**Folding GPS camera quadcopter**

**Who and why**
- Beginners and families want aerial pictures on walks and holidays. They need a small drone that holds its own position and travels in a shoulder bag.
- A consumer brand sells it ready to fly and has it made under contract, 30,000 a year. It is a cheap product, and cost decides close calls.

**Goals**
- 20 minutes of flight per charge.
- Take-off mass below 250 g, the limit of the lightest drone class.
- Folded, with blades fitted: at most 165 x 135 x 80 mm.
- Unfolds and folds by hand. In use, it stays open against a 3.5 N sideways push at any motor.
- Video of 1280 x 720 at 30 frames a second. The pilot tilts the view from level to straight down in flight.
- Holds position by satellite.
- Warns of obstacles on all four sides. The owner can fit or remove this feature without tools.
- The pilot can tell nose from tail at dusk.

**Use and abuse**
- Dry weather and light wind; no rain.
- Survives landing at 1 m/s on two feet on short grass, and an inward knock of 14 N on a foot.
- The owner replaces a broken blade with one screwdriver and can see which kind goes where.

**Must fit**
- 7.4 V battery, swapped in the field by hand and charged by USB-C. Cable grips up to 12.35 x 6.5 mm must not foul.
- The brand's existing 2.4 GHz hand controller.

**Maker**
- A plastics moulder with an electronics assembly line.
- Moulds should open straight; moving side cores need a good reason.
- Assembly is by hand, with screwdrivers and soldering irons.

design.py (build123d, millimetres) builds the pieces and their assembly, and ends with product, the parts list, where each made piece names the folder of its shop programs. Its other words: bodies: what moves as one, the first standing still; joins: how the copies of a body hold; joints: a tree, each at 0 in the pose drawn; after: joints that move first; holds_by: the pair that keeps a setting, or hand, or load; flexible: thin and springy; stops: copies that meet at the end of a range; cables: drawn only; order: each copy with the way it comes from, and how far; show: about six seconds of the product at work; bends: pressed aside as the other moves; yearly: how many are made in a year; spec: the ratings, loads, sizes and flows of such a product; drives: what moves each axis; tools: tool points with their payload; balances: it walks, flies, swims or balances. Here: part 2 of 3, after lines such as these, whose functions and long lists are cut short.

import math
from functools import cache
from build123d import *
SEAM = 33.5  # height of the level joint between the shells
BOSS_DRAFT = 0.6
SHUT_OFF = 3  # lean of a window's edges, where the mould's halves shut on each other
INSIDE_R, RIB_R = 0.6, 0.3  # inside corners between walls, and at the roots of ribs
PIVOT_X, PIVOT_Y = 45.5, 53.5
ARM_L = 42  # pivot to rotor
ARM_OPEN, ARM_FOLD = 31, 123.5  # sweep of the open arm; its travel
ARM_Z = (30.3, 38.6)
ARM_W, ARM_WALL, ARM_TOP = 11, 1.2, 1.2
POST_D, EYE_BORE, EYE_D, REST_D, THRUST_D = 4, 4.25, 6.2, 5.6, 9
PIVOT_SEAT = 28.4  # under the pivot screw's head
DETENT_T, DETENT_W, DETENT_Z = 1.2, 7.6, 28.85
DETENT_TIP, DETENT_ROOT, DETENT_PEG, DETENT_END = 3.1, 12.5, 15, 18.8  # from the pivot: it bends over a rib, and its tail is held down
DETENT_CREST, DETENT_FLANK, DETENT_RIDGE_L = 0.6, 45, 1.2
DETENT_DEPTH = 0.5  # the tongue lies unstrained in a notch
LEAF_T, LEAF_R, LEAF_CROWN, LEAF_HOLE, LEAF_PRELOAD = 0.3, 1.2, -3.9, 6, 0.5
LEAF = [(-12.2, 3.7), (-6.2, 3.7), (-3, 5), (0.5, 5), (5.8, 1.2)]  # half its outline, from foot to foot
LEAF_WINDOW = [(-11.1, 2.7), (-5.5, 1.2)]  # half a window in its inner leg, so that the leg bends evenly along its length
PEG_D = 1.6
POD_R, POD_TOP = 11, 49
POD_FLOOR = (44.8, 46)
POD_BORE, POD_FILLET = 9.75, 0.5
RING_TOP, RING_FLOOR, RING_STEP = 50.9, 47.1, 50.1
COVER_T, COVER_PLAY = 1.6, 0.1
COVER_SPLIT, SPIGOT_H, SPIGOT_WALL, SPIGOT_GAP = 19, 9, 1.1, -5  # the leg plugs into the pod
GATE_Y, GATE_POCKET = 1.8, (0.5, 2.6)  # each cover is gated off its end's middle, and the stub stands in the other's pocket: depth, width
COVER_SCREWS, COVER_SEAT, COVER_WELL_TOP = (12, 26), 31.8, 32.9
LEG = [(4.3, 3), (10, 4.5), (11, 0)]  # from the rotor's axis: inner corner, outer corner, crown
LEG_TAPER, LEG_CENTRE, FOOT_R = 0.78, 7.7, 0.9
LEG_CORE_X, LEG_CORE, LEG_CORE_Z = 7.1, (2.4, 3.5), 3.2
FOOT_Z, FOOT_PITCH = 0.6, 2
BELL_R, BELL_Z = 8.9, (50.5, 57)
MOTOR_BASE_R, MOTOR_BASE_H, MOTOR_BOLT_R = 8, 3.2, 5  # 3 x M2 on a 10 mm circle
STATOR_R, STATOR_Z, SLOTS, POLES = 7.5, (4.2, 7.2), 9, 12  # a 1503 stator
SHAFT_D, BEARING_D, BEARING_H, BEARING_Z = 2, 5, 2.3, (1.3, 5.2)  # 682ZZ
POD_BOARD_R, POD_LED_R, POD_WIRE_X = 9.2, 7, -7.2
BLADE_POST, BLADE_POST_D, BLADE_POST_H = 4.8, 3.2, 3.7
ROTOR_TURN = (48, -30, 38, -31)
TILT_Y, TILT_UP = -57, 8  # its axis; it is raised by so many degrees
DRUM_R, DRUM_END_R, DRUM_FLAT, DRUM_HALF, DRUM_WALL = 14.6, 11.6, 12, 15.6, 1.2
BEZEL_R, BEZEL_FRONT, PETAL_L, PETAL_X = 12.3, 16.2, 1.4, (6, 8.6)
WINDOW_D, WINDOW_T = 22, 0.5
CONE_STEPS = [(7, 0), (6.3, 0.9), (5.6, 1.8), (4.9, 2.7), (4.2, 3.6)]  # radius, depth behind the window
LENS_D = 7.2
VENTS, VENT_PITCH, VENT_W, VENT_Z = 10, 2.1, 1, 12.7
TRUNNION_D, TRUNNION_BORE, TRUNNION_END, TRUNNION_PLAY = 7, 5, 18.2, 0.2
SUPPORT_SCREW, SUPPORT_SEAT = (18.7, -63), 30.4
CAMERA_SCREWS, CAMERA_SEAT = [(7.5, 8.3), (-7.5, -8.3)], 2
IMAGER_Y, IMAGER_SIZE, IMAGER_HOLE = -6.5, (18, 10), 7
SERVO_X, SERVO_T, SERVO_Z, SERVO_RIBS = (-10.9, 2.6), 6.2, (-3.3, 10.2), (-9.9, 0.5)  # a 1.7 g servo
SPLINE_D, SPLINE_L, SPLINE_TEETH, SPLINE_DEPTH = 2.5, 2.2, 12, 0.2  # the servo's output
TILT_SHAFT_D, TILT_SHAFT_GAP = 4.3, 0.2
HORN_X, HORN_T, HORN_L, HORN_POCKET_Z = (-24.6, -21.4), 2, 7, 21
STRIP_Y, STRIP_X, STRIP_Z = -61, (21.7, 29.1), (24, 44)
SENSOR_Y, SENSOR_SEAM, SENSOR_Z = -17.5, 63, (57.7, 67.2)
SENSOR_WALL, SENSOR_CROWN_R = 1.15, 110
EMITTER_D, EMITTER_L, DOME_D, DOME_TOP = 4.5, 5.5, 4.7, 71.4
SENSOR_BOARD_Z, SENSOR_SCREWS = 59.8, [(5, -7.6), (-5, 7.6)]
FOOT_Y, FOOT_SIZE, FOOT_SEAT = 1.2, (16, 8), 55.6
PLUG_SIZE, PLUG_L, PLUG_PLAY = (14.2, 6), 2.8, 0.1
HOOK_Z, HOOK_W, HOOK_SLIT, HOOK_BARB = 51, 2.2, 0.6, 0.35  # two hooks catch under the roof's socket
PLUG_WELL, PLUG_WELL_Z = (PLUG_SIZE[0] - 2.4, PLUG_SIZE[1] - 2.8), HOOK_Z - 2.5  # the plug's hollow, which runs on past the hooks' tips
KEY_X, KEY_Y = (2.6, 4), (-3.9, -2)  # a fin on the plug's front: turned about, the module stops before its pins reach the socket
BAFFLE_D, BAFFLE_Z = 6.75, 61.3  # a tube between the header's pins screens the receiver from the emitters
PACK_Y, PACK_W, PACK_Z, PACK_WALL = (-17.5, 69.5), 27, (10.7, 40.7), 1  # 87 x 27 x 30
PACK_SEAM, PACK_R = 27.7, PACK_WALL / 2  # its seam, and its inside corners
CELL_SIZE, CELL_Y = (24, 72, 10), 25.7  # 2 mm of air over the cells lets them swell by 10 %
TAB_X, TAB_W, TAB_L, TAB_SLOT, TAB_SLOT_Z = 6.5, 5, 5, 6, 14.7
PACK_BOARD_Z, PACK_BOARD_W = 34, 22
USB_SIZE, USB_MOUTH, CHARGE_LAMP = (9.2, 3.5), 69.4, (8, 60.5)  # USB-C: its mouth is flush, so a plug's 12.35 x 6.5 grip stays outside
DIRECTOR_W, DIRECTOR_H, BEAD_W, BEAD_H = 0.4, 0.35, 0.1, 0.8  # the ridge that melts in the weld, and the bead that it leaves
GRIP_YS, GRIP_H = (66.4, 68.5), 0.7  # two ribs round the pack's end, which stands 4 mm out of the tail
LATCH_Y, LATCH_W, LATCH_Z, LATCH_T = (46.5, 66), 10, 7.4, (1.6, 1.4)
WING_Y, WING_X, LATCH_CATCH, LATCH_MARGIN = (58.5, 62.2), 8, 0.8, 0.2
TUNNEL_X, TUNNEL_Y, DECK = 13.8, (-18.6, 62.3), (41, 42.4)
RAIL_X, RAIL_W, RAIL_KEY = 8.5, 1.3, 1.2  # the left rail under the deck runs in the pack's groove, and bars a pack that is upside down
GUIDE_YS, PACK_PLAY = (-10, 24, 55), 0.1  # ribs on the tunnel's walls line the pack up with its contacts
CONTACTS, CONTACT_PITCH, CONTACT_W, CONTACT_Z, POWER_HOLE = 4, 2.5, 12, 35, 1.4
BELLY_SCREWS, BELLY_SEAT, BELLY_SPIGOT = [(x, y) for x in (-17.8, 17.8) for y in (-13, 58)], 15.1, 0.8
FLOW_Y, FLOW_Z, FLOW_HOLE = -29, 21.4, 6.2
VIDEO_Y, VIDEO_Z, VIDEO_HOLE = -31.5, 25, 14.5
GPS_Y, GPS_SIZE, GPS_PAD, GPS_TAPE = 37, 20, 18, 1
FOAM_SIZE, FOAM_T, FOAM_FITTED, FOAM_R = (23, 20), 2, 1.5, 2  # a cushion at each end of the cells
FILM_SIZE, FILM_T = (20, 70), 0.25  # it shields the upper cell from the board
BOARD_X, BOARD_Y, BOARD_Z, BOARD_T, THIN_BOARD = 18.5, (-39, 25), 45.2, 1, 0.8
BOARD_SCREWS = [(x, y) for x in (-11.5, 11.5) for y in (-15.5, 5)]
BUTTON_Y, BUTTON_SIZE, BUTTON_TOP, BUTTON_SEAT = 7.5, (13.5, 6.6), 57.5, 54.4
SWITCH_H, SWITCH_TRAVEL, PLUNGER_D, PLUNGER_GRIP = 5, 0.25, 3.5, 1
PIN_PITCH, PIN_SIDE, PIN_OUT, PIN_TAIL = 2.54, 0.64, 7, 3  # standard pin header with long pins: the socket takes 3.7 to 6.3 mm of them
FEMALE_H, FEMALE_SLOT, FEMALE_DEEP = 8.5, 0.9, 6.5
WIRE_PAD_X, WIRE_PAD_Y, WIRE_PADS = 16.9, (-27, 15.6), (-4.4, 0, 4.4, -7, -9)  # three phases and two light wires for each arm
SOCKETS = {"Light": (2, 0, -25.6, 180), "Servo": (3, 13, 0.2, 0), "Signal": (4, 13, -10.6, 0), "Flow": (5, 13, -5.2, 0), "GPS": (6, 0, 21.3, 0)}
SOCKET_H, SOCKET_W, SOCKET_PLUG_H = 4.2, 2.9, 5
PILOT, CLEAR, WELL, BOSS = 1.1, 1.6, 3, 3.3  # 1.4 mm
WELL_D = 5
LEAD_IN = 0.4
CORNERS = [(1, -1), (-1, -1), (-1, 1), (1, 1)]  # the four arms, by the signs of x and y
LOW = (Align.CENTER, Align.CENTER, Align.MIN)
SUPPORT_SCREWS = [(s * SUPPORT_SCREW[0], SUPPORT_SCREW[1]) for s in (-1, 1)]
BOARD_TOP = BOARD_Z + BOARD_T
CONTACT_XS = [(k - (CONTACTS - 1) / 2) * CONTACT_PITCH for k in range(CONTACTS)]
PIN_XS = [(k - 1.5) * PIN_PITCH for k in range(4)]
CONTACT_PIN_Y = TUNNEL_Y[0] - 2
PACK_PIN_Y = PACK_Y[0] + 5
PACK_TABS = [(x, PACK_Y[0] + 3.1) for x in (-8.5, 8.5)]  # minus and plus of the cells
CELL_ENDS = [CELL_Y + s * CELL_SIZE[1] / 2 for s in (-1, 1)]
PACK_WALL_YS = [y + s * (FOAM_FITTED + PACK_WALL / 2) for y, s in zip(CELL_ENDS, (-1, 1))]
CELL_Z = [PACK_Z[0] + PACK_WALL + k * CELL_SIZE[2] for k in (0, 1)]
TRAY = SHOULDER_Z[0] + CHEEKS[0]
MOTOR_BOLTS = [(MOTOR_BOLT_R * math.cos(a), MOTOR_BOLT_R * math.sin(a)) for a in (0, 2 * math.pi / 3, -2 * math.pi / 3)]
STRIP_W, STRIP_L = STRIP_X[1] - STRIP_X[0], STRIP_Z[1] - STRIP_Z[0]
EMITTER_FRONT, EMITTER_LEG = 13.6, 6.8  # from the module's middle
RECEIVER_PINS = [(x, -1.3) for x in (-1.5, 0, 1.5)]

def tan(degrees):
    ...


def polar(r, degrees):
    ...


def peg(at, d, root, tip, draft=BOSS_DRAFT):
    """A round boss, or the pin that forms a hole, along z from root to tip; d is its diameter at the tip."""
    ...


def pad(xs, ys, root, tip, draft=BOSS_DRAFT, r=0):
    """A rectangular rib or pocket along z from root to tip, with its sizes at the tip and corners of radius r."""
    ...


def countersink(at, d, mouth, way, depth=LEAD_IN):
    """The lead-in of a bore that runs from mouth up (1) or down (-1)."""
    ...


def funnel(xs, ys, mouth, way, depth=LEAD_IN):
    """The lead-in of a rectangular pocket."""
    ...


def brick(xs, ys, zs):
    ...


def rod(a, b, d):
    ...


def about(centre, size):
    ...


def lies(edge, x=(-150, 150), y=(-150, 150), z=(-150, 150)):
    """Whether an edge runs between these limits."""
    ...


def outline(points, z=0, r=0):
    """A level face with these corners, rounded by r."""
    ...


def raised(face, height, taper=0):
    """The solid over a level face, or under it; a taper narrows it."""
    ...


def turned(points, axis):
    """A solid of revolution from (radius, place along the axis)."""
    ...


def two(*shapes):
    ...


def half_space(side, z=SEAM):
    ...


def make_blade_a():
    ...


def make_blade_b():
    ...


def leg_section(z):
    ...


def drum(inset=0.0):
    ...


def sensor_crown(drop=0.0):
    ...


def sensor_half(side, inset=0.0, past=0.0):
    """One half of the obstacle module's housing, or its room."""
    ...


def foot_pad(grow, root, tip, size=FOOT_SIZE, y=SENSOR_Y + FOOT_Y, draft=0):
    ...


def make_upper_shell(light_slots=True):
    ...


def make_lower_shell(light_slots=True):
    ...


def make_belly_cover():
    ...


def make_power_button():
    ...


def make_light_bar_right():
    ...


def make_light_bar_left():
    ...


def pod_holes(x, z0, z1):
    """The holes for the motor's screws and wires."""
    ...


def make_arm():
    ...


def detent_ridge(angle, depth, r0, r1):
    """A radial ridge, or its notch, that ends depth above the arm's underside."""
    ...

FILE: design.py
def detent_notches():
    """One for the open arm, and one to each side for the folded arm, so that one plate serves left and right."""
    return [detent_ridge(180 + a, DETENT_DEPTH + 0.05, DETENT_TIP - 0.2, ARM_W / 2 - 0.5) for a in (0, ARM_FOLD, -ARM_FOLD)]


def channel_lid(xs, screw, pocket_y):
    """The part of the arm's underside between two places, with its screw's well and a pocket for its neighbour's gate stub."""
    under, at = ARM_Z[0], (screw, 0)
    with BuildPart() as lid:
        with BuildSketch(Plane.XY.offset(under)):
            SlotCenterPoint((ARM_L / 2, 0), (0, 0), ARM_W - 2 * (ARM_WALL + COVER_PLAY))
            with Locations((sum(xs) / 2, 0)):
                Rectangle(xs[1] - xs[0], ARM_W, mode=Mode.INTERSECT)
            with Locations((COVER_SPLIT, pocket_y)):
                RectangleRounded(2 * (COVER_PLAY + GATE_POCKET[0]), GATE_POCKET[1], 0.4, mode=Mode.SUBTRACT)
        extrude(amount=COVER_T)
        add(peg(at, WELL_D, under + COVER_T, COVER_WELL_TOP, 0))
        add([peg(at, WELL, under, COVER_SEAT, 0), peg(at, CLEAR, under, COVER_WELL_TOP, 0)], mode=Mode.SUBTRACT)
    return lid.part


def make_hinge_plate():
    """It closes the arm's root and carries the detent's notches."""
    with BuildPart() as plate:
        add(channel_lid((-ARM_W, COVER_SPLIT - COVER_PLAY), COVER_SCREWS[0], -GATE_Y))
        add([peg((0, 0), EYE_BORE, ARM_Z[0], ARM_Z[0] + COVER_T, 0), countersink((0, 0), EYE_BORE, ARM_Z[0], 1, 0.3), *detent_notches()], mode=Mode.SUBTRACT)
    return plate.part


def make_arm_cover():
    pod, under, floor, top = (ARM_L, 0), ARM_Z[0], ARM_Z[0] + COVER_T, ARM_Z[0] + SPIGOT_H
    r = POD_BORE + (POD_FLOOR[0] - top) * tan(BOSS_DRAFT) - COVER_PLAY
    with BuildPart() as spigot:  # it hands a knock on the leg to the pod's wall, and is open toward the wires
        add(peg(pod, 2 * r, under, top))
        chamfer(spigot.faces().sort_by(Axis.Z)[-1].edges(), 0.3)
        add([peg(pod, 2 * (r + 0.1 - SPIGOT_WALL), top, floor), pad((0, ARM_L + SPIGOT_GAP), about(0, 30), top, floor)], mode=Mode.SUBTRACT)
        add([pad((ARM_L + LEG[0][0], ARM_L + r - 0.9), about(s * 2.75, SPIGOT_WALL), floor, top - 2) for s in (-1, 1)])
    with BuildPart() as cover:
        add([channel_lid((COVER_SPLIT + COVER_PLAY, ARM_L), COVER_SCREWS[1], GATE_Y), spigot.part])
        add(Solid.make_loft([leg_section(FOOT_Z), leg_section(under)], ruled=True))
        with Locations(*[(ARM_L + LEG_CENTRE + 0.4, k * FOOT_PITCH, FOOT_R) for k in (-1, 0, 1)]):
            Sphere(FOOT_R)
        add(pad(about(ARM_L + LEG_CORE_X, LEG_CORE[0]), about(0, LEG_CORE[1]), floor, LEG_CORE_Z, BOSS_DRAFT, 1.1), mode=Mode.SUBTRACT)
    return cover.part


def make_detent_spring():
    """A tongue in the lower cheek whose ridge clicks into the arm, open and folded."""
    half = DETENT_W / 2
    with BuildPart() as spring:
        points = [(-DETENT_END, -half), (-6, -half), (-DETENT_TIP, -1.3), (-DETENT_TIP, 1.3), (-6, half), (-DETENT_END, half)]
        extrude(outline(points, DETENT_Z), amount=DETENT_T)
        add(detent_ridge(180, DETENT_DEPTH, DETENT_TIP, DETENT_TIP + DETENT_RIDGE_L))
        add(peg((-DETENT_PEG, 0), PEG_D + 0.2, DETENT_Z, DETENT_Z + DETENT_T, 0), mode=Mode.SUBTRACT)
    return spring.part


def leaf_slopes(extra=0.0):
    """The slopes of the leaf's inner and outer leg in degrees, with its crown extra higher than it sits."""
    return [math.degrees(math.atan2(DETENT_Z - TRAY - LEAF_T + extra, abs(x - LEAF_CROWN))) for x, _ in (LEAF[0], LEAF[-1])]


def make_detent_leaf():
    """A steel arch round the pivot post: both feet stand in the lower cheek, and its crown lifts the tongue. Free, it is LEAF_PRELOAD higher."""
    with BuildPart() as side:
        with BuildSketch(Plane.XZ):
            with BuildLine():
                feet = [(x, TRAY) for x, _ in (LEAF[0], LEAF[-1])]
                for rise, r in ((0, LEAF_R), (LEAF_T, LEAF_R + LEAF_T)):
                    FilletPolyline(*[(x, z + rise) for x, z in (feet[0], (LEAF_CROWN, DETENT_Z - LEAF_T), feet[1])], radius=r)
                for x, z in feet:
                    Line((x, z), (x, z + LEAF_T))
            make_face()
        extrude(amount=ARM_W, both=True)
    with BuildPart() as leaf:
        for half, mode in ((LEAF, Mode.ADD), (LEAF_WINDOW, Mode.SUBTRACT)):
            extrude(outline([*half, *((x, -y) for x, y in half[::-1])], TRAY - 1, 0.5), amount=3, mode=mode)
        add(peg((0, 0), LEAF_HOLE, TRAY - 1, TRAY + 2, 0), mode=Mode.SUBTRACT)
        add(side.part, mode=Mode.INTERSECT)
    return leaf.part


def make_light_ring():
    """A milky cup that seats the motor; only its rim shows."""
    rim, skirt, bore = POD_R - 0.15, POD_BORE - 0.08, MOTOR_BASE_R + 0.15
    with BuildPart() as ring:
        add(turned([(0, POD_FLOOR[1]), (skirt - LEAD_IN, POD_FLOOR[1]), (skirt, POD_FLOOR[1] + LEAD_IN), (skirt, POD_TOP + 0.02), (rim, POD_TOP + 0.02), (rim - 0.05, RING_TOP), (BELL_R + 0.45, RING_TOP),
                    (BELL_R + 0.45, RING_STEP), (bore + 0.4, RING_STEP), (bore + 0.1, RING_STEP - 0.3), (bore, RING_FLOOR), (0, RING_FLOOR)], "z"))
        fillet(ring.faces().sort_by(Axis.Z)[-1].outer_wire().edges(), 0.5)
        add([*pod_holes(0, POD_FLOOR[1], RING_FLOOR), peg((0, 0), 4.6, POD_FLOOR[1], RING_FLOOR, 0)], mode=Mode.SUBTRACT)
    return ring.part


def along_y(shape):
    """Turns what was drawn along z so that its z lies along y, and its y along -z."""
    return shape.rotate(Axis.X, -90)


def camera_peg(x, z, d, root, tip, draft=BOSS_DRAFT):
    return along_y(peg((x, -z), d, root, tip, draft))


def camera_pad(xs, zs, root, tip, draft=BOSS_DRAFT):
    return along_y(pad(xs, [-z for z in zs], root, tip, draft))


def trunnion(d, reach=TRUNNION_END):
    return rod((-reach, 0, 0), (reach, 0, 0), d)


def camera_side(side, past=0.0):
    return brick((-30, 30), (-side * past, side * 30), (-30, 30))


def servo_cradle(side):
    """Ribs in the camera's front (-1) or back (1) that locate the servo, with a lead-in."""
    xs, zs = (SERVO_X[0] - 1, SERVO_X[1] + 0.1), (SERVO_Z[0] - 0.08, SERVO_Z[1] + 0.08)
    low, high, clear = SERVO_Z[0] - 1.5, SERVO_Z[1] + 1.5, IMAGER_SIZE[1] / 2 + 0.6
    with BuildPart() as cradle:
        add([camera_pad(about(x, 1), (z, high), 20 * side, -side) for x, z in zip(SERVO_RIBS, (low, low if side > 0 else clear))])
        add(camera_pad((xs[1] + 0.01, xs[1] + 1.2), (clear, SERVO_Z[1] - 1), 20 * side, -side))
        add(camera_pad(xs, zs, -2 * side, side * SERVO_T / 2), mode=Mode.SUBTRACT)
        add(along_y(funnel(xs, [-z for z in zs[::-1]], 0, side, 0.5)), mode=Mode.SUBTRACT)
    return cradle.part


def make_camera_front():
    seat = -BEZEL_FRONT + WINDOW_T + 0.1  # of the window
    back, lens, hood = seat + DRUM_WALL, seat + CONE_STEPS[-1][1], -BEZEL_FRONT - PETAL_L
    with BuildPart() as room:
        add([drum(DRUM_WALL), camera_peg(0, 0, 2 * (BEZEL_R - DRUM_WALL), 0, back, 1)])
        # The back of the lens cone, and bosses
        add(turned([(0, back - 1), (CONE_STEPS[0][0] + 2, back - 1), (LENS_D / 2 + 1.2, lens + 1.1), (0, lens + 1.1)], "y"), mode=Mode.SUBTRACT)
        add([*(camera_peg(x, z, BOSS, -20, 1) for x, z in CAMERA_SCREWS), *(camera_peg(s * IMAGER_HOLE, 0, BOSS, -20, IMAGER_Y - THIN_BOARD) for s in (-1, 1))], mode=Mode.SUBTRACT)
        add(servo_cradle(-1), mode=Mode.SUBTRACT)
    with BuildPart() as front:
        add([drum(), trunnion(TRUNNION_D), camera_peg(0, 0, 2 * BEZEL_R, 0, hood, 1)])
        add(camera_side(-1), mode=Mode.INTERSECT)
        add([room.part, trunnion(TRUNNION_BORE, 20)], mode=Mode.SUBTRACT)
        # The hood is cut back at the sides, which leaves a petal above and below
        add(two(raised(outline([(PETAL_X[1], -BEZEL_FRONT), (PETAL_X[0], hood - 0.1), (15, hood - 0.1), (15, -BEZEL_FRONT)], -15), 30)), mode=Mode.SUBTRACT)
        steps = [p for (r, depth), (_, deeper) in zip(CONE_STEPS, CONE_STEPS[1:]) for p in ((r, seat + depth), (r - 0.25, seat + deeper))]
        add(turned([(0, -20), (WINDOW_D / 2 + 0.1, -20), (WINDOW_D / 2 + 0.1, seat), *steps, (LENS_D / 2, lens), (LENS_D / 2, lens + 2), (0, lens + 2)], "y"), mode=Mode.SUBTRACT)
        add([*(camera_peg(x, z, PILOT, 0, -4, 0) for x, z in CAMERA_SCREWS), *(camera_peg(s * IMAGER_HOLE, 0, PILOT, IMAGER_Y, IMAGER_Y - 4.7, 0) for s in (-1, 1))], mode=Mode.SUBTRACT)
    return front.part


def camera_vents():
    return [camera_pad(about((k - (VENTS - 1) / 2) * VENT_PITCH, VENT_W), (VENT_Z, DRUM_R + 1), 9, 1.6) for k in range(VENTS)]


def make_camera_back():
    with BuildPart() as room:
        add(drum(DRUM_WALL))
        add([servo_cradle(1), *(camera_peg(x, z, WELL_D + 0.1, 20, -1) for x, z in CAMERA_SCREWS)], mode=Mode.SUBTRACT)
    with BuildPart() as back:
        add([drum(), trunnion(TRUNNION_D)])
        add(camera_side(1), mode=Mode.INTERSECT)
        add([room.part, trunnion(TRUNNION_BORE, 20), *camera_vents()], mode=Mode.SUBTRACT)
        add([*(camera_peg(x, z, WELL, 20, CAMERA_SEAT) for x, z in CAMERA_SCREWS), *(camera_peg(x, z, CLEAR, 0, 5, 0) for x, z in CAMERA_SCREWS)], mode=Mode.SUBTRACT)
    return back.part


def spline(z0, z1, tight=0.0):
    """The teeth of the servo's output, along z."""
    corners = [polar(SPLINE_D / 2 - tight / 2 - SPLINE_DEPTH * (k % 4 > 1), (k - 0.5) * 90 / SPLINE_TEETH) for k in range(4 * SPLINE_TEETH)]
    return raised(outline(corners, z0), z1 - z0)


TILT_SHAFT_L = SERVO_X[0] - TILT_SHAFT_GAP - HORN_X[0]


def make_tilt_shaft():
    """It is pressed on the servo's spline and runs through the left trunnion."""
    seat, half = TILT_SHAFT_L + TILT_SHAFT_GAP - SPLINE_L, HORN_T / 2
    with BuildPart() as shaft:
        add(peg((0, 0), TILT_SHAFT_D, 0, TILT_SHAFT_L))
        extrude(outline([(0, -half), (HORN_L - 1, -half), (HORN_L, LEAD_IN - half), (HORN_L, half - LEAD_IN), (HORN_L - 1, half), (0, half)]), amount=HORN_X[1] - HORN_X[0])
        add([spline(seat, TILT_SHAFT_L, 0.04), countersink((0, 0), SPLINE_D, TILT_SHAFT_L, -1, 0.3), peg((0, 0), 1.8, 0, seat - 1.2)], mode=Mode.SUBTRACT)
    return shaft.part


def make_lens_window():
    with BuildPart() as window:
        Cylinder(WINDOW_D / 2, WINDOW_T, align=LOW)
    return window.part


def emitter_holes(reach=16):
    return [rod((*polar(EMITTER_FRONT - 4, a), SENSOR_SEAM), (*polar(reach, a), SENSOR_SEAM), EMITTER_D + 0.15) for a in (0, 90, 180, 270)]


def receiver_bore():
    return peg((0, 0), DOME_D + 0.1, BAFFLE_Z - 1, SENSOR_Z[1])


def make_sensor_top():
    with BuildPart() as room:
        add(sensor_half(1, SENSOR_WALL + 0.1, 1))
        add([peg(at, BOSS, 70, SENSOR_SEAM - 2) for at in SENSOR_SCREWS], mode=Mode.SUBTRACT)
    with BuildPart() as dish:
        add(pad(about(0, 12.5), about(0, 20), 70, 64, 0, 2))
        add(sensor_crown(0.2), mode=Mode.SUBTRACT)
    with BuildPart() as top:
        add(sensor_half(1))
        add([room.part, dish.part, *emitter_holes()], mode=Mode.SUBTRACT)
        add(peg((0, 0), BAFFLE_D, SENSOR_Z[1] - 0.9, BAFFLE_Z))
        add([receiver_bore(), countersink((0, 0), DOME_D + 0.2, BAFFLE_Z, 1, 0.3)], mode=Mode.SUBTRACT)
        add([peg(at, BOSS, SENSOR_SEAM + 0.5, SENSOR_BOARD_Z + THIN_BOARD) for at in SENSOR_SCREWS])
        add([peg(at, PILOT, 60, 64.8, 0) for at in SENSOR_SCREWS], mode=Mode.SUBTRACT)
    return top.part


def sensor_well():
    return pad(about(0, PLUG_WELL[0]), about(FOOT_Y, PLUG_WELL[1]), SENSOR_BOARD_Z, PLUG_WELL_Z)


def hook_room(reach):
    """The room round the right hook, out to reach."""
    return brick((PLUG_SIZE[0] / 2 - 1.5, reach), about(FOOT_Y, HOOK_W + 2 * HOOK_SLIT), (PLUG_WELL_Z, SENSOR_Z[0]))


def hook():
    """Its barb has a slim lead-in, and a 45 degree back that lets go at a pull of 3 to 5 N."""
    edge, back = PLUG_SIZE[0] / 2, PLUG_SIZE[0] / 2 - PLUG_PLAY
    tip, crest = HOOK_Z - 1.8, HOOK_Z - HOOK_BARB - 0.02
    with BuildPart() as finger:
        with BuildSketch(Plane.XZ.offset(-FOOT_Y)):
            Polygon((edge - 1.5, SENSOR_Z[0]), (edge - 1.5, tip), (back - 0.2, tip), (edge + HOOK_BARB, crest - 0.2), (edge + HOOK_BARB, crest),
                    (back, crest + HOOK_BARB + PLUG_PLAY), (back, SENSOR_Z[0]), align=None)
        extrude(amount=HOOK_W / 2, both=True)
    return finger.part.solid()


def make_sensor_bottom():
    floor, seat = SENSOR_Z[0], SENSOR_BOARD_Z - 0.95
    with BuildPart() as bottom:
        add(sensor_half(-1))
        add([sensor_half(-1, SENSOR_WALL, 1), *emitter_holes()], mode=Mode.SUBTRACT)
        add(two(pad((3.5, FOOT_SIZE[0] / 2), about(FOOT_Y, FOOT_SIZE[1]), floor, FOOT_SEAT, r=0.5)))
        add(foot_pad(-PLUG_PLAY, floor, FOOT_SEAT - PLUG_L, PLUG_SIZE, FOOT_Y, BOSS_DRAFT))  # it plugs into the roof
        chamfer(bottom.faces().sort_by(Axis.Z)[0].edges(), 0.3)
        add(two(hook_room(FOOT_SIZE[0])), mode=Mode.SUBTRACT)
        add(two(hook()))
        add(pad(KEY_X, [FOOT_Y + y for y in (KEY_Y[0], KEY_Y[1] + 0.3)], floor, HOOK_Z))
        add([peg(at, WELL_D, floor + 0.5, SENSOR_BOARD_Z, 0) for at in SENSOR_SCREWS])
        add([sensor_well(), *(peg(at, WELL, floor, seat, 0) for at in SENSOR_SCREWS), *(peg(at, CLEAR, floor, 61, 0) for at in SENSOR_SCREWS)], mode=Mode.SUBTRACT)
    return bottom.part


def pack_half(side, inset=0.0, past=0.0):
    with BuildPart() as half:
        with BuildSketch(Plane.XY.offset(PACK_SEAM - side * past)):
            with Locations((0, sum(PACK_Y) / 2)):
                RectangleRounded(PACK_W - 2 * inset, PACK_Y[1] - PACK_Y[0] - 2 * inset, 2 - inset)
        extrude(amount=PACK_Z[side > 0] - PACK_SEAM + side * (past - inset), taper=BOSS_DRAFT)
        fillet(half.faces().sort_by(Axis.Z)[-1 if side > 0 else 0].edges(), PACK_R if inset else 1)
    return half.part.solid()


def pack_mouth(play=0.0):
    """The slot that comes down over the blade socket."""
    return pad(about(0, CONTACT_W - 2 * play), (PACK_Y[0] - 2, PACK_Y[0] + 2), PACK_SEAM - 1, PACK_Z[1] + 1, SHUT_OFF)


def charge_port(play=0.0):
    """The slot that comes down over the USB-C socket; the bottom half closes it from below."""
    with BuildPart() as port:
        add(pad(about(0, USB_SIZE[0] - 2 * play), (PACK_Y[1] - PACK_WALL - 0.6, PACK_Y[1] + 2), PACK_SEAM - 1, PACK_BOARD_Z + BOARD_T + USB_SIZE[1], SHUT_OFF))
        fillet(port.faces().sort_by(Axis.Z)[-1].edges().filter_by(Axis.Y), 1)
    return port.part.solid()


def grip_ribs(side):
    tip = PACK_Z[1] + GRIP_H if side > 0 else PACK_Z[0] + 1.5
    wide = PACK_W + 2 * GRIP_H - 2 * abs(tip - PACK_SEAM) * tan(BOSS_DRAFT)
    return [pad(about(0, wide), about(y, 1), PACK_SEAM, tip, r=0.4) for y in GRIP_YS]


def pack_groove(grow=0.0):
    """The groove for the tunnel's rail, or with grow its wall."""
    return pad(about(-RAIL_X, RAIL_W + 0.5 + 2 * grow), (PACK_Y[0] - 1, TUNNEL_Y[1] + 1 + grow), PACK_Z[1] + 1, PACK_Z[1] - RAIL_KEY - PACK_PLAY - grow)


def rim_plan(inset):
    with BuildSketch(Plane.XY.offset(PACK_SEAM)) as plan:
        with Locations((0, sum(PACK_Y) / 2)):
            RectangleRounded(PACK_W - 2 * inset, PACK_Y[1] - PACK_Y[0] - 2 * inset, 2 - inset)
    return plan.sketch.face()

def energy_director():
    """The ridge on the top half's rim, as it leaves the mould."""
    outer, inner = (raised(rim_plan((PACK_WALL - way * DIRECTOR_W) / 2), -DIRECTOR_H, 25 * way) for way in (1, -1))
    return outer.cut(inner)


def weld_bead():
    """Its melt, pressed out inside the seam."""
    return raised(rim_plan(PACK_WALL - 0.1), BEAD_H).cut(raised(rim_plan(PACK_WALL + BEAD_W), BEAD_H))


def make_pack_top(welded=True):
    edge = PACK_BOARD_W / 2
    with BuildPart() as room:
        add(pack_half(1, PACK_WALL, 1))
        add(pack_groove(PACK_WALL), mode=Mode.SUBTRACT)
        for y in (PACK_WALL_YS[0], CELL_Y, PACK_WALL_YS[1]):  # ribs hold the board down on its ledges
            add(two(pad((edge - 1.2, 15), about(y, 1), 42, PACK_BOARD_Z + BOARD_T)), mode=Mode.SUBTRACT)
        for y in (3, 48):  # these locate it sideways
            add(two(pad((edge + 0.1, 15), about(y, 1), 42, PACK_BOARD_Z - 0.5)), mode=Mode.SUBTRACT)
    with BuildPart() as top:
        add([pack_half(1), *grip_ribs(1)])
        add(room.part, mode=Mode.SUBTRACT)
        add(weld_bead() if welded else energy_director())
        add([pack_mouth(), charge_port(), pack_groove(), charge_window()], mode=Mode.SUBTRACT)
    return top.part


def charge_window():
    return peg(CHARGE_LAMP, 1.5, PACK_Z[1] - PACK_WALL - 0.5, PACK_Z[1], 0)


def latch_gap(reach=0.0):
    """The room between the latch's tongue and the pack's floor; it widens toward the rear."""
    (y0, y1), (t0, t1), end = LATCH_Y, LATCH_T, PACK_Y[1] - 1
    low = lambda y: LATCH_Z + t0 + (t1 - t0) * (y - y0) / (y1 - y0)
    with BuildPart() as gap:
        with BuildSketch(Plane.YZ):
            Polygon((y0, low(y0)), (end + reach, low(end + reach)), (end + reach, PACK_Z[0] + reach * tan(BOSS_DRAFT)), (y0, PACK_Z[0] - (end - y0) * tan(BOSS_DRAFT)), align=None)
        extrude(amount=WING_X + 0.5, both=True)
    return gap.part.solid()


def latch():
    """A tongue with two ramped wings and a ribbed thumb pad."""
    y0, y1 = LATCH_Y
    with BuildPart() as tongue:
        add(pad(about(0, LATCH_W), (y0 - 1.6, y1), PACK_Z[0], LATCH_Z))
        with BuildSketch(Plane.YZ):
            Polygon((WING_Y[0], PACK_Z[0]), (WING_Y[0], LATCH_Z + LATCH_CATCH), (WING_Y[0] + 2, LATCH_Z), (WING_Y[1], LATCH_Z), (WING_Y[1], PACK_Z[0]), align=None)
        extrude(amount=WING_X, both=True)
        add([pad(about(0, LATCH_W - 2), about(y1 - 1 - 2 * k, 0.9), LATCH_Z, LATCH_Z - 0.4, 10) for k in range(4)])
        add(pad(about(0, 2 * WING_X + 0.8), (y0 - 1.6, PACK_Y[1] - 1.5), PACK_Z[0], PACK_Z[0] - 0.3, 0))
        add(latch_gap(), mode=Mode.SUBTRACT)
    return tongue.part


def make_pack_bottom():
    under, inner, ledge = PACK_Z[0], PACK_W / 2 - PACK_WALL, TAB_X + TAB_SLOT / 2
    lugs, front, cells_top = (9.4, 11.2), PACK_WALL_YS[0], CELL_Z[1] + CELL_SIZE[2]
    cross_walls = lambda width: [pad(about(0, width), about(y, PACK_WALL - 0.1), under, PACK_BOARD_Z) for y in PACK_WALL_YS]
    with BuildPart() as room:  # two walls back the cushions at the ends of the cells, and their corners are the board's ledges
        add(pack_half(-1, PACK_WALL, 1))
        add(cross_walls(PACK_W), mode=Mode.SUBTRACT)
        fillet([e for e in room.edges() if e.center().Z < PACK_SEAM and any(lies(e, y=about(y, 2)) for y in PACK_WALL_YS)], RIB_R)
        add(two(*[pad(lugs, (y + s * (PACK_WALL + 1.1), y - s), under, PACK_SEAM + 2) for y, s in zip(PACK_Y, (1, -1))]), mode=Mode.SUBTRACT)
    with BuildPart() as bottom:
        add([pack_half(-1), *grip_ribs(-1)])
        add(room.part, mode=Mode.SUBTRACT)
        add([*(wall & half_space(1, PACK_SEAM) for wall in cross_walls(2 * inner - 0.6)), pad(about(0, 1), (PACK_Y[0] + 0.6, front), under + 0.5, CELL_Z[1] - 2), latch()])
        add([pad(about(0, 2 * ledge), PACK_Y, PACK_BOARD_Z + 1, cells_top), *two(pad(about(TAB_X, TAB_SLOT - 0.3), about(front, 4), PACK_BOARD_Z + 1, TAB_SLOT_Z))], mode=Mode.SUBTRACT)
        # Lugs locate the top half, and two tongues close its slots under the sockets
        add(two(*[pad(lugs, (y + s * (PACK_WALL + 1.1), y + s * (PACK_WALL + 0.12)), PACK_SEAM, PACK_SEAM + 2) for y, s in zip(PACK_Y, (1, -1))]))
        for y, s, slot in zip(PACK_Y, (1, -1), (pack_mouth(0.05), charge_port(0.05))):
            add(pad(about(0, PACK_W), (y + s * 0.1, y + s * (PACK_WALL - 0.05)), PACK_SEAM, CONTACT_Z - 0.05, 0.5) & slot)
    return bottom.part


def cushion_outline():
    """Across the cells' end, with a slot from above for each pair of tabs."""
    (w, h), slot = FOAM_SIZE, TAB_SLOT_Z - CELL_Z[0]
    right = [(w / 2, 0), (w / 2, h), *((TAB_X + s * TAB_SLOT / 2, y) for s, y in ((1, h), (1, slot), (-1, slot), (-1, h)))]
    return [*right, *((-x, y) for x, y in right[::-1])]


def make_cell_pad():
    with BuildPart() as foam:
        extrude(outline(cushion_outline(), 0, FOAM_R / 4), amount=FOAM_T)
    return foam.part


def make_cell_shield():
    with BuildPart() as film:
        with BuildSketch():
            RectangleRounded(*FILM_SIZE, FOAM_R)
        extrude(amount=FILM_T)
    return film.part


def make_gps_pad():
    with BuildPart() as foam:
        with BuildSketch():
            RectangleRounded(GPS_PAD, GPS_PAD, FOAM_R)
        extrude(amount=GPS_TAPE)
    return foam.part


# Circuit boards, bare
def wire_pads(k):
    """Where arm k's three phases and two light wires are soldered to the flight board."""
    sx, sy = CORNERS[k]
    return [(sx * WIRE_PAD_X, WIRE_PAD_Y[sy > 0] + y) for y in WIRE_PADS]


def emitter_pins(angle):
    return [tuple((Rot(0, 0, angle) * Pos(EMITTER_LEG, s * PIN_PITCH / 2)).position)[:2] for s in (-1, 1)]


def make_flight_board():
    with BuildPart() as board:
        with BuildSketch():
            with Locations((0, sum(BOARD_Y) / 2)):
                RectangleRounded(2 * BOARD_X, BOARD_Y[1] - BOARD_Y[0], 2)
            for d, places in ((CLEAR, BOARD_SCREWS), (POWER_HOLE, [(x, CONTACT_PIN_Y) for x in CONTACT_XS]), (1, [(x, SENSOR_Y + FOOT_Y) for x in PIN_XS]),
                              (0.9, [p for k in range(4) for p in wire_pads(k)])):
                with Locations(*places):
                    Circle(d / 2, mode=Mode.SUBTRACT)
        extrude(amount=BOARD_T)
    return board.part


PACK_BOARD_Y = PACK_Y[0] + PACK_WALL + 0.2, PACK_Y[1] - PACK_WALL - 0.2


def make_pack_board():
    with BuildPart() as board:
        with BuildSketch():
            with Locations((0, sum(PACK_BOARD_Y) / 2)):
                RectangleRounded(PACK_BOARD_W, PACK_BOARD_Y[1] - PACK_BOARD_Y[0], 1)
            with Locations(*PACK_TABS, *[(x, PACK_PIN_Y) for x in CONTACT_XS]):
                Circle(POWER_HOLE / 2, mode=Mode.SUBTRACT)
        extrude(amount=BOARD_T)
    return board.part


SENSOR_BOARD = [(x * s, y * t) for s, t, way in ((1, -1, 1), (1, 1, -1), (-1, 1, 1), (-1, -1, -1)) for x, y in ((7.3, 11), (9.4, 4))[::way]]


def make_sensor_board():
    with BuildPart() as board:
        with BuildSketch():
            Polygon(*SENSOR_BOARD, align=None)
            for d, places in ((CLEAR, SENSOR_SCREWS), (1, [(x, FOOT_Y) for x in PIN_XS]), (0.7, RECEIVER_PINS), (0.8, [p for a in (0, 90, 180, 270) for p in emitter_pins(a)])):
                with Locations(*places):
                    Circle(d / 2, mode=Mode.SUBTRACT)
        extrude(amount=THIN_BOARD)
    return board.part


POD_NOTCH = POD_WIRE_X + 1.2, 4.2  # the motor's wires pass the light board here


def make_pod_board():
    with BuildPart() as board:
        with BuildSketch():
            Circle(POD_BOARD_R)
            with Locations((POD_NOTCH[0] - 3, 0)):
                RectangleRounded(6, POD_NOTCH[1], 1, mode=Mode.SUBTRACT)
            with Locations(*MOTOR_BOLTS):
                Circle(1.1, mode=Mode.SUBTRACT)
        extrude(amount=THIN_BOARD)
    return board.part


def make_nose_board():
    with BuildPart() as board:
        Box(STRIP_W, STRIP_L, BOARD_T, align=LOW)
    return board.part


# Bought parts
def make_screw(d, length, head, height, tapping):
    """A pan head screw with a cross recess: ISO 7045, or thread-forming with a point."""
    tip = [(0.09 * d, -length), (d / 2, 0.8 * d - length)] if tapping else [(0.38 * d, -length), (d / 2, 0.12 * d - length)]
    with BuildPart() as screw:
        add(turned([(0, -length), *tip, (d / 2, 0), (head / 2, 0), (head / 2, 0.5 * height), (0.44 * head, 0.8 * height), (0.31 * head, height), (0, height)], "z"))
        with BuildSketch(Plane.XY.offset(height)):
            Rectangle(0.55 * head, 0.13 * head)
            Rectangle(0.13 * head, 0.55 * head)
        extrude(amount=-0.55 * height, mode=Mode.SUBTRACT)
    return screw.part


def make_motor_base():
    with BuildPart() as base:
        Cylinder(MOTOR_BASE_R, MOTOR_BASE_H, align=LOW)
        Cylinder(BEARING_D / 2 + 0.7, BEARING_Z[1] + BEARING_H, align=LOW)
        add([peg((0, 0), BEARING_D, 0, BEARING_Z[0] + BEARING_H, 0), peg((0, 0), BEARING_D - 0.8, 0, 9, 0), peg((0, 0), BEARING_D, BEARING_Z[1], 9, 0)], mode=Mode.SUBTRACT)
        with BuildSketch():
            with Locations(*MOTOR_BOLTS):
                Circle(1)
            with PolarLocations(5.4, 2, -60, 240):
                SlotOverall(5.2, 3, rotation=90)
            with Locations((POD_WIRE_X, 0)):
                RectangleRounded(6, 4.2, 1)
        extrude(amount=MOTOR_BASE_H, mode=Mode.SUBTRACT)
    return base.part


def make_motor_core():
    with BuildPart() as core:
        with BuildSketch(Plane.XY.offset(STATOR_Z[0])):
            Circle(STATOR_R)
            Circle(STATOR_R - 0.7, mode=Mode.SUBTRACT)
            with PolarLocations(STATOR_R, SLOTS, 180 / SLOTS):
                Rectangle(3, 1.1, mode=Mode.SUBTRACT)
            with PolarLocations(5.4, SLOTS):
                Rectangle(3.4, 1.3)
            Circle(4.1)
            Circle(BEARING_D / 2 + 0.7, mode=Mode.SUBTRACT)
        extrude(amount=STATOR_Z[1] - STATOR_Z[0])
    return core.part


def make_motor_windings():
    with BuildPart() as coil:
        with BuildSketch(Plane.YZ.offset(4.15)):
            with Locations((0, sum(STATOR_Z) / 2)):
                RectangleRounded(2.8, STATOR_Z[1] - STATOR_Z[0] + 1.6, 1.1)
                Rectangle(1.3, STATOR_Z[1] - STATOR_Z[0], mode=Mode.SUBTRACT)
        extrude(amount=2.5)
    with BuildPart() as windings:
        with PolarLocations(0, SLOTS):
            add(coil.part)
        add(turned([(3.5, 3.6), (4.4, 3.6), (4.4, 4.1), (3.5, 4.1)], "z"))
    return windings.part


def make_motor_bearing():
    inner, outer = SHAFT_D / 2 + 0.01, BEARING_D / 2
    shield = [(inner, 0), (inner + 0.4, 0), (inner + 0.4, 0.15), (outer - 0.4, 0.15), (outer - 0.4, 0), (outer, 0)]
    with BuildPart() as bearing:
        add(turned([*shield, *((r, BEARING_H - z) for r, z in shield[::-1])], "z"))
    return bearing.part


def make_motor_bell():
    rim, top = (z - RING_FLOOR for z in BELL_Z)
    race, groove, shaft = BEARING_Z[1] + BEARING_H + 0.05, BEARING_Z[0] - 0.05, SHAFT_D / 2
    with BuildPart() as bell:
        add(turned([(0, 0.4), (shaft, 0.4), (shaft, groove - 0.3), (0.75, groove - 0.3), (0.75, groove), (shaft, groove), (shaft, race), (1.4, race), (2.2, top - 0.9),
                    (BELL_R - 0.5, top - 0.9), (BELL_R - 0.5, rim), (BELL_R, rim), (BELL_R, top - 0.35), (BELL_R - 0.35, top), (1, top), (0.8, top + 0.3), (0, top + 0.3)], "z"))
        add([peg(polar(5.4, a), 4.2, top - 1, top, 0) for a in (58, 122, -58, -122)], mode=Mode.SUBTRACT)
        add([peg((s * BLADE_POST, 0), BLADE_POST_D, top, top + BLADE_POST_H, 0) for s in (-1, 1)])
        add([peg((s * BLADE_POST, 0), 2, top, top + BLADE_POST_H, 0) for s in (-1, 1)], mode=Mode.SUBTRACT)
    return bell.part


def make_motor_magnets():
    with BuildPart() as magnets:
        with BuildSketch(Plane.XY.offset(STATOR_Z[0] - 0.5)):
            Circle(BELL_R - 0.5)
            Circle(STATOR_R + 0.2, mode=Mode.SUBTRACT)
            with PolarLocations(STATOR_R + 0.2, POLES):
                Rectangle(1.1, 0.6, mode=Mode.SUBTRACT)
        extrude(amount=STATOR_Z[1] - STATOR_Z[0] + 1)
    return magnets.part


def make_motor_clip():
    with BuildPart() as clip:
        with BuildSketch(Plane.XY.offset(BEARING_Z[0] - 0.35)):
            Circle(1.7)
            Circle(0.75, mode=Mode.SUBTRACT)
            with Locations((1.5, 0)):
                Rectangle(3, 1.1, mode=Mode.SUBTRACT)
        extrude(amount=0.3)
    return clip.part


def make_camera_module():
    lens = -BEZEL_FRONT + WINDOW_T + CONE_STEPS[-1][1] - 0.6
    with BuildPart() as module:
        add([brick(about(0, IMAGER_SIZE[0]), (IMAGER_Y - THIN_BOARD, IMAGER_Y), about(0, IMAGER_SIZE[1])), brick(about(0, 8), (IMAGER_Y - 3.5, IMAGER_Y), about(0, 8))])
        add(turned([(0, lens + 0.1), (1.2, lens + 0.25), (1.8, lens + 0.6), (2.9, lens), (LENS_D / 2 - 0.1, lens), (LENS_D / 2 - 0.1, IMAGER_Y), (0, IMAGER_Y)], "y"))
        add(brick((1.5, 6.5), (IMAGER_Y, IMAGER_Y + 1.2), (-4.5, -2)))
        add([camera_peg(s * IMAGER_HOLE, 0, CLEAR, -10, 0, 0) for s in (-1, 1)], mode=Mode.SUBTRACT)
    return module.part


def make_servo_case():
    with BuildPart() as case:
        add(brick(SERVO_X, about(0, SERVO_T), SERVO_Z))
        fillet(case.edges().filter_by(Axis.X), 0.6)
        add(rod((SERVO_X[0], 0, 0), (SERVO_X[0] + 3, 0, 0), SPLINE_D + 0.1), mode=Mode.SUBTRACT)
    return case.part


def make_servo_output():
    """The servo's shaft along z, with its short spline below the case's face."""
    with BuildPart() as output:
        add([peg((0, 0), SPLINE_D, 0, 2.9, 0), spline(-SPLINE_L, 0)])
    return output.part


def make_video_module():
    with BuildPart() as module:
        Box(34, 15, THIN_BOARD, align=LOW)
        Box(19, 12, THIN_BOARD + 2.2, align=LOW)  # the radio's shield
        add([peg((s * VIDEO_HOLE, 0), CLEAR, 0, 2, 0) for s in (-1, 1)], mode=Mode.SUBTRACT)
    return module.part


def make_flow_sensor():
    with BuildPart() as sensor:
        Box(17, 10, THIN_BOARD, align=LOW)
        add([brick(about(0, 6), about(0, 6), (-2.2, 0)), peg((0, 0), 4.5, -2, -4.2, 0), brick(about(0, 5), (2, 4.5), (0, 2))])
        add([peg((s * FLOW_HOLE, 0), CLEAR, 0, 2, 0) for s in (-1, 1)], mode=Mode.SUBTRACT)
    return sensor.part


def make_gps_module():
    with BuildPart() as module:
        Box(GPS_SIZE - 3, GPS_SIZE - 3, 1.6, align=LOW)  # the receiver's shield
        add(brick(about(0, GPS_SIZE), about(0, GPS_SIZE), (1.6, 2.4)))
        add([pad(about(0, 18), about(0, 18), 2.4, 6.2, 0, 2), pad(about(0, 13), about(0, 13), 6.2, 6.25, 0), peg((1.2, 0), 1.6, 6.2, 6.6, 0)])  # the ceramic patch
    return module.part


def make_cell():
    wide, long, thick = CELL_SIZE
    with BuildPart() as cell:
        Box(wide, long, thick, align=LOW)
        fillet(cell.edges().filter_by(Axis.Y), 1.5)
        add([brick(about(s * TAB_X, TAB_W), (-long / 2 - TAB_L, 0), about(thick / 2, 0.3)) for s in (-1, 1)])
    return cell.part


def make_thermistor():
    with BuildPart() as film:
        Box(3.6, 0.5, 2.4, align=(Align.CENTER, Align.MAX, Align.MAX))
    return film.part


def make_pack_socket():
    """The leaves that grip the blades in its slots aren't drawn"""
    y = PACK_Y[0] + 0.1
    with BuildPart() as socket:
        add([brick(about(0, CONTACT_W), (y, y + 1.9), (CONTACT_Z, PACK_Z[1] - 0.1)), brick(about(0, CONTACT_W), (y, y + 7), (CONTACT_Z, PACK_Z[1] - PACK_WALL - 0.1))])
        add([brick(about(x, 1.1), (y, y + 5), (CONTACT_Z + 0.8, CONTACT_Z + 4.1)) for x in CONTACT_XS], mode=Mode.SUBTRACT)
        add([peg((x, PACK_PIN_Y), POWER_HOLE - 0.2, CONTACT_Z, PACK_BOARD_Z - 0.4, 0) for x in CONTACT_XS])
    return socket.part


def make_usb_socket():
    middle = PACK_BOARD_Z + BOARD_T + 1.63
    with BuildPart() as socket:
        for size, depth, mode in (((8.94, 3.26, 1.5), 7.35, Mode.ADD), ((8.34, 2.56, 1.2), 6.2, Mode.SUBTRACT)):
            with BuildSketch(Plane.XZ.offset(-USB_MOUTH)):
                with Locations((0, middle)):
                    RectangleRounded(*size)
            extrude(amount=depth, mode=mode)
        add(brick(about(0, 6.7), (USB_MOUTH - 6.5, USB_MOUTH - 0.9), about(middle, 0.7)))
    return socket.part


def make_pack_plug():
    y = TUNNEL_Y[0]
    with BuildPart() as plug:
        add([brick(about(0, CONTACT_W), (y - 3.8, y + 0.1), (CONTACT_Z - 0.3, BOARD_Z)), brick(about(0, CONTACT_W + 3), (y + 0.05, PACK_Y[0] - 0.05), (CONTACT_Z - 0.3, DECK[1]))])
        add([brick(about(x, 0.7), (y, PACK_Y[0] + 4.6), (CONTACT_Z + 1, CONTACT_Z + 3.9)) for x in CONTACT_XS])
        add([peg((x, CONTACT_PIN_Y), POWER_HOLE - 0.2, BOARD_Z, BOARD_TOP + 0.8, 0) for x in CONTACT_XS])
    return plug.part


def make_emitter():
    with BuildPart() as lamp:
        add(rod((EMITTER_FRONT - EMITTER_L, 0, SENSOR_SEAM), (EMITTER_FRONT + 0.3, 0, SENSOR_SEAM), EMITTER_D))
        fillet(lamp.faces().sort_by(Axis.X)[-1].edges(), 1.3)
        for x, y in emitter_pins(0):
            add([brick((x - 0.25, x + 3), about(y, 0.5), about(SENSOR_SEAM, 0.5)), brick(about(x, 0.5), about(y, 0.5), (SENSOR_BOARD_Z - 0.5, SENSOR_SEAM))])
    return lamp.part


def make_receiver():
    with BuildPart() as dome:
        add(peg((0, 0), DOME_D, 64.2, DOME_TOP, 0))
        fillet(dome.faces().sort_by(Axis.Z)[-1].edges(), DOME_D / 2 - 0.1)
        add([peg(at, 0.5, SENSOR_BOARD_Z - 0.5, 65, 0) for at in RECEIVER_PINS])
    return dome.part


def make_header_pins():
    """A 1 x 4 pin header of 2.54 mm pitch, along y, on a board whose face is z = 0."""
    with BuildPart() as pins:
        add([brick(about(0, PIN_SIDE), about(y, PIN_SIDE), (-PIN_TAIL, PIN_PITCH + PIN_OUT)) for y in PIN_XS])
    return pins.part


def make_header_bar():
    with BuildPart() as bar:
        Box(PIN_PITCH, 4 * PIN_PITCH, PIN_PITCH, align=LOW)
        with GridLocations(PIN_PITCH, PIN_PITCH, 2, 3):
            Box(PIN_PITCH / 4, PIN_PITCH / 4, PIN_PITCH, rotation=(0, 0, 45), align=LOW, mode=Mode.SUBTRACT)
        add(make_header_pins(), mode=Mode.SUBTRACT)
    return bar.part


def make_socket_strip():
    with BuildPart() as strip:
        Box(2.5, 4 * PIN_PITCH, FEMALE_H, align=LOW)
        add([brick(about(0, FEMALE_SLOT), about(y, FEMALE_SLOT), (FEMALE_H - FEMALE_DEEP, FEMALE_H)) for y in PIN_XS], mode=Mode.SUBTRACT)
        with BuildSketch(Plane.XY.offset(FEMALE_H)):
            with GridLocations(1, PIN_PITCH, 1, 4):
                Rectangle(1.5 * FEMALE_SLOT, 1.5 * FEMALE_SLOT)
        extrude(amount=-0.3 * FEMALE_SLOT, taper=45, mode=Mode.SUBTRACT)
    return strip.part


def make_socket_contacts():
    with BuildPart() as contacts:
        add([brick(about(0, 0.25), about(y, 0.6), (-PIN_TAIL, 0)) for y in PIN_XS])
    return contacts.part


def make_socket(ways):
    """JST SH, top entry."""
    with BuildPart() as socket:
        Box(ways + 2, SOCKET_W, SOCKET_H, align=LOW)
        add(brick(about(0, ways + 0.9), (-0.8, 1.1), (1, 5)), mode=Mode.SUBTRACT)
    return socket.part


def make_plug(ways):
    with BuildPart() as plug:
        add([brick(about(0, ways + 0.85), (-0.78, 1.08), (1, SOCKET_PLUG_H)), brick(about(0, ways + 2), (-0.78, 1.08), (SOCKET_H, SOCKET_PLUG_H))])
    return plug.part


def make_switch_body():
    with BuildPart() as switch:
        Box(6, 6, 3.5, align=LOW)
        add([brick(about(0, 9), about(y, 0.7), (0, 0.3)) for y in (-2.25, 2.25)])
        add(peg((0, 0), 3.7, 2.2, 4, 0), mode=Mode.SUBTRACT)
    return switch.part


def make_switch_plunger():
    with BuildPart() as plunger:
        add(peg((0, 0), PLUNGER_D, 2.7, SWITCH_H, 0))
        chamfer(plunger.faces().sort_by(Axis.Z)[-1].edges(), 0.15)
    return plunger.part


# Places
HERE = Location()
CAMERA = Location((0, TILT_Y, SEAM), (-TILT_UP, 0, 0))
SENSOR = Pos(0, SENSOR_Y)
HEADER, FEMALE = SENSOR * Location((0, FOOT_Y, SENSOR_BOARD_Z), (180, 0, 90)), SENSOR * Location((0, FOOT_Y, BOARD_TOP), (0, 0, 90))
ARMS = [Location((sx * PIVOT_X, sy * PIVOT_Y, 0), (0, 0, math.degrees(math.atan2(sy * tan(ARM_OPEN), sx)))) for sx, sy in CORNERS]
PODS = [arm * Pos(ARM_L, 0) for arm in ARMS]
MOTORS = [pod * Pos(0, 0, RING_FLOOR) for pod in PODS]
ROTORS = [Location(pod.position, (0, 0, turn)) for pod, turn in zip(PODS, ROTOR_TURN)]
BELLS = [rotor * Pos(0, 0, RING_FLOOR) for rotor in ROTORS]
BLADES = [[rotor * Rot(0, 0, a) * Pos(BLADE_POST, 0) for a in (0, 180)] for rotor in ROTORS]
STRIPS = [Location((s * sum(STRIP_X) / 2, STRIP_Y + BOARD_T / 2, sum(STRIP_Z) / 2), (90, 0, 0)) for s in (1, -1)]
SOCKET_AT = {name: Location((x, y, BOARD_TOP), (0, 0, turn)) for name, (_, x, y, turn) in SOCKETS.items()}
THERMISTOR = Pos(-TAB_X, CELL_ENDS[0], CELL_Z[1] + CELL_SIZE[2] - 0.8)
GPS_Z = DECK[1] + GPS_TAPE
POD_BOARD_Z = POD_FLOOR[0] - THIN_BOARD


def from_below(x, y, z):
    return Location((x, y, z), (180, 0, 0))


def from_behind(x, y, z):
    return CAMERA * Location((x, y, z), (-90, 0, 0))


def across(x):
    """On the camera's axis, with z to the right."""
    return Location((x, TILT_Y, SEAM), (0, 90, 0))


if __name__ == "__main__":
    arm, arm_cover, detent, light_ring, pod_board, nose_board = make_arm(), make_arm_cover(), make_detent_spring(), make_light_ring(), make_pod_board(), make_nose_board()
    motor_base, motor_core, windings, bearing = make_motor_base(), make_motor_core(), make_motor_windings(), make_motor_bearing()
    bell, magnets, clip, blade_a, blade_b = make_motor_bell(), make_motor_magnets(), make_motor_clip(), make_blade_a(), make_blade_b()
    hinge_plate, leaf, cell, cushion, emitter = make_hinge_plate(), make_detent_leaf(), make_cell(), make_cell_pad(), make_emitter()
    socket, plug = ({name: make(ways) for name, (ways, *_) in SOCKETS.items()} for make in (make_socket, make_plug))
    short_screw, screw, long_screw = (make_screw(1.4, length, 2.7, 1.16, True) for length in (4, 5, 6))
    pivot_screw, motor_screw, blade_screw = make_screw(1.7, 10, 3.2, 1.41, True), make_screw(2, 6, 4, 1.6, False), make_screw(2, 3, 4, 1.6, False)
    assembly = Compound(children=[
        HERE * make_lower_shell(),  # Lower shell-1
        HERE * make_upper_shell(),  # Upper shell-1
        HERE * make_belly_cover(),  # Belly cover-1
        HERE * make_power_button(),  # Power button-1
        HERE * make_light_bar_right(),  # Right light bar-1
        HERE * make_light_bar_left(),  # Left light bar-1
        *[at * nose_board for at in STRIPS],  # Nose light board
        *[at * detent for at in ARMS],  # Detent spring
        *[at * leaf for at in ARMS],  # Detent leaf
        *[at * from_below(0, 0, PIVOT_SEAT) * pivot_screw for at in ARMS],  # Pivot screw
        *[from_below(*at, SUPPORT_SEAT) * long_screw for at in SUPPORT_SCREWS],  # Nose screw
        *[from_below(*at, BELLY_SEAT) * screw for at in BELLY_SCREWS],  # Belly screw
        *[at * arm for at in ARMS],  # Arm
        *[at * hinge_plate for at in ARMS],  # Hinge plate
        *[at * arm_cover for at in ARMS],  # Arm cover with leg
        *[at * from_below(x, 0, COVER_SEAT) * screw for at in ARMS for x in COVER_SCREWS],  # Arm screw
        *[at * light_ring for at in PODS],  # Light ring
        *[at * Pos(0, 0, POD_BOARD_Z) * pod_board for at in PODS],  # Pod light board
        *[at * from_below(x, y, POD_BOARD_Z) * motor_screw for at in PODS for x, y in MOTOR_BOLTS],  # Motor screw
        *[at * motor_base for at in MOTORS],  # Motor base
        *[at * motor_core for at in MOTORS],  # Motor stator
        *[at * windings for at in MOTORS],  # Motor windings
        *[at * Pos(0, 0, z) * bearing for at in MOTORS for z in BEARING_Z],  # Motor bearing
        *[at * bell for at in BELLS],  # Motor bell
        *[at * magnets for at in BELLS],  # Motor magnets
        *[at * clip for at in BELLS],  # Motor clip
        *[at * blade_a for pair in BLADES[0::2] for at in pair],  # Blade A
        *[at * blade_b for pair in BLADES[1::2] for at in pair],  # Blade B
        *[at * Pos(0, 0, BELL_Z[1] + BLADE_POST_H) * blade_screw for pair in BLADES for at in pair],  # Blade screw
        CAMERA * make_camera_front(),  # Camera front-1
        CAMERA * make_camera_back(),  # Camera back-1
        CAMERA * Location((0, WINDOW_T + 0.05 - BEZEL_FRONT, 0), (90, 0, 0)) * make_lens_window(),  # Lens window-1
        CAMERA * make_camera_module(),  # Camera module-1
        CAMERA * make_servo_case(),  # Tilt servo case-1
        across(SERVO_X[0]) * make_servo_output(),  # Tilt servo output-1
        across(HORN_X[0]) * make_tilt_shaft(),  # Tilt shaft-1
        *[from_behind(x, CAMERA_SEAT, z) * screw for x, z in CAMERA_SCREWS],  # Camera screw
        *[from_behind(s * IMAGER_HOLE, IMAGER_Y, 0) * short_screw for s in (-1, 1)],  # Imager screw
        SENSOR * make_sensor_top(),  # Obstacle housing top-1
        SENSOR * make_sensor_bottom(),  # Obstacle housing bottom-1
        SENSOR * Pos(0, 0, SENSOR_BOARD_Z) * make_sensor_board(),  # Infrared board-1
        *[SENSOR * Rot(0, 0, a) * emitter for a in (0, 90, 180, 270)],  # Infrared emitter
        SENSOR * make_receiver(),  # Infrared receiver-1
        HEADER * make_header_bar(),  # Obstacle header-1
        HEADER * make_header_pins(),  # Obstacle header pins-1
        *[SENSOR * from_below(*at, SENSOR_BOARD_Z - 0.95) * screw for at in SENSOR_SCREWS],  # Obstacle screw
        Pos(0, 0, BOARD_Z) * make_flight_board(),  # Flight board-1
        *[Pos(*at, BOARD_TOP) * short_screw for at in BOARD_SCREWS],  # Board screw
        HERE * make_pack_plug(),  # Battery plug-1
        FEMALE * make_socket_strip(),  # Obstacle socket-1
        FEMALE * make_socket_contacts(),  # Obstacle socket contacts-1
        Pos(0, BUTTON_Y, BOARD_TOP) * make_switch_body(),  # Power switch-1
        Pos(0, BUTTON_Y, BOARD_TOP) * make_switch_plunger(),  # Power switch plunger-1
        SOCKET_AT["Light"] * socket["Light"],  # Light socket-1
        SOCKET_AT["Light"] * plug["Light"],  # Light plug-1
        SOCKET_AT["Servo"] * socket["Servo"],  # Servo socket-1
        SOCKET_AT["Servo"] * plug["Servo"],  # Servo plug-1
        SOCKET_AT["Signal"] * socket["Signal"],  # Signal socket-1
        SOCKET_AT["Signal"] * plug["Signal"],  # Signal plug-1
        SOCKET_AT["Flow"] * socket["Flow"],  # Flow socket-1
        SOCKET_AT["Flow"] * plug["Flow"],  # Flow plug-1
        SOCKET_AT["GPS"] * socket["GPS"],  # GPS socket-1
        SOCKET_AT["GPS"] * plug["GPS"],  # GPS plug-1
        Pos(0, GPS_Y, DECK[1]) * make_gps_pad(),  # GPS pad-1
        Pos(0, GPS_Y, GPS_Z) * make_gps_module(),  # GPS module-1
        Pos(0, VIDEO_Y, VIDEO_Z) * make_video_module(),  # Video module-1
        *[Pos(s * VIDEO_HOLE, VIDEO_Y, VIDEO_Z + THIN_BOARD) * short_screw for s in (-1, 1)],  # Video screw
        Pos(0, FLOW_Y, FLOW_Z) * make_flow_sensor(),  # Flow sensor-1
        *[Pos(s * FLOW_HOLE, FLOW_Y, FLOW_Z + THIN_BOARD) * short_screw for s in (-1, 1)],  # Flow screw
        HERE * make_pack_bottom(),  # Battery case bottom-1
        HERE * make_pack_top(),  # Battery case top-1
        *[Pos(0, CELL_Y, z) * cell for z in CELL_Z],  # Cell
        *[Location((0, y, CELL_Z[0]), (90, 0, 0)) * cushion for y in (CELL_ENDS[0] + FOAM_T - FOAM_FITTED, CELL_ENDS[1] + FOAM_FITTED)],  # Cell pad
        THERMISTOR * make_thermistor(),  # Cell thermistor-1
        Pos(0, CELL_Y, CELL_Z[1] + CELL_SIZE[2]) * make_cell_shield(),  # Cell shield-1
        Pos(0, 0, PACK_BOARD_Z) * make_pack_board(),  # Battery board-1
        HERE * make_pack_socket(),  # Battery socket-1
        HERE * make_usb_socket(),  # USB socket-1
    ])

UP, DOWN, AFT, AHEAD = [0, 0, 1], [0, 0, -1], [0, 1, 0], [0, -1, 0]
ARM_NAMES = ["front right", "front left", "rear left", "rear right"]  # as seen from the front
BLADE_RANGES = [[-136, 118], [-118, 136]]  # of blades A and B: each swings until it meets its twin or the bell
WIRES = [(0.9, "red", 35.7), (0.9, "black", 34.75), (0.9, "blue", 33.8), (0.6, "white", 33), (0.6, "red", 32.3)]  # thin-walled 26 and 32 AWG; height in the arm
SLACK = {-1: (22, 37.5, 7), 1: (18.8, 36, 8)}  # the lowest place of the front and rear wires' loops: x, y, sag; folding takes up 8 mm
LEAD_GAP = BOARD_Y[0] - 0.8  # the leads from the nose come up in front of the flight board
BLUE, BLACK, MILKY = "#3b4870 paint", "#232325 plastic", "#fff3d6 plastic"
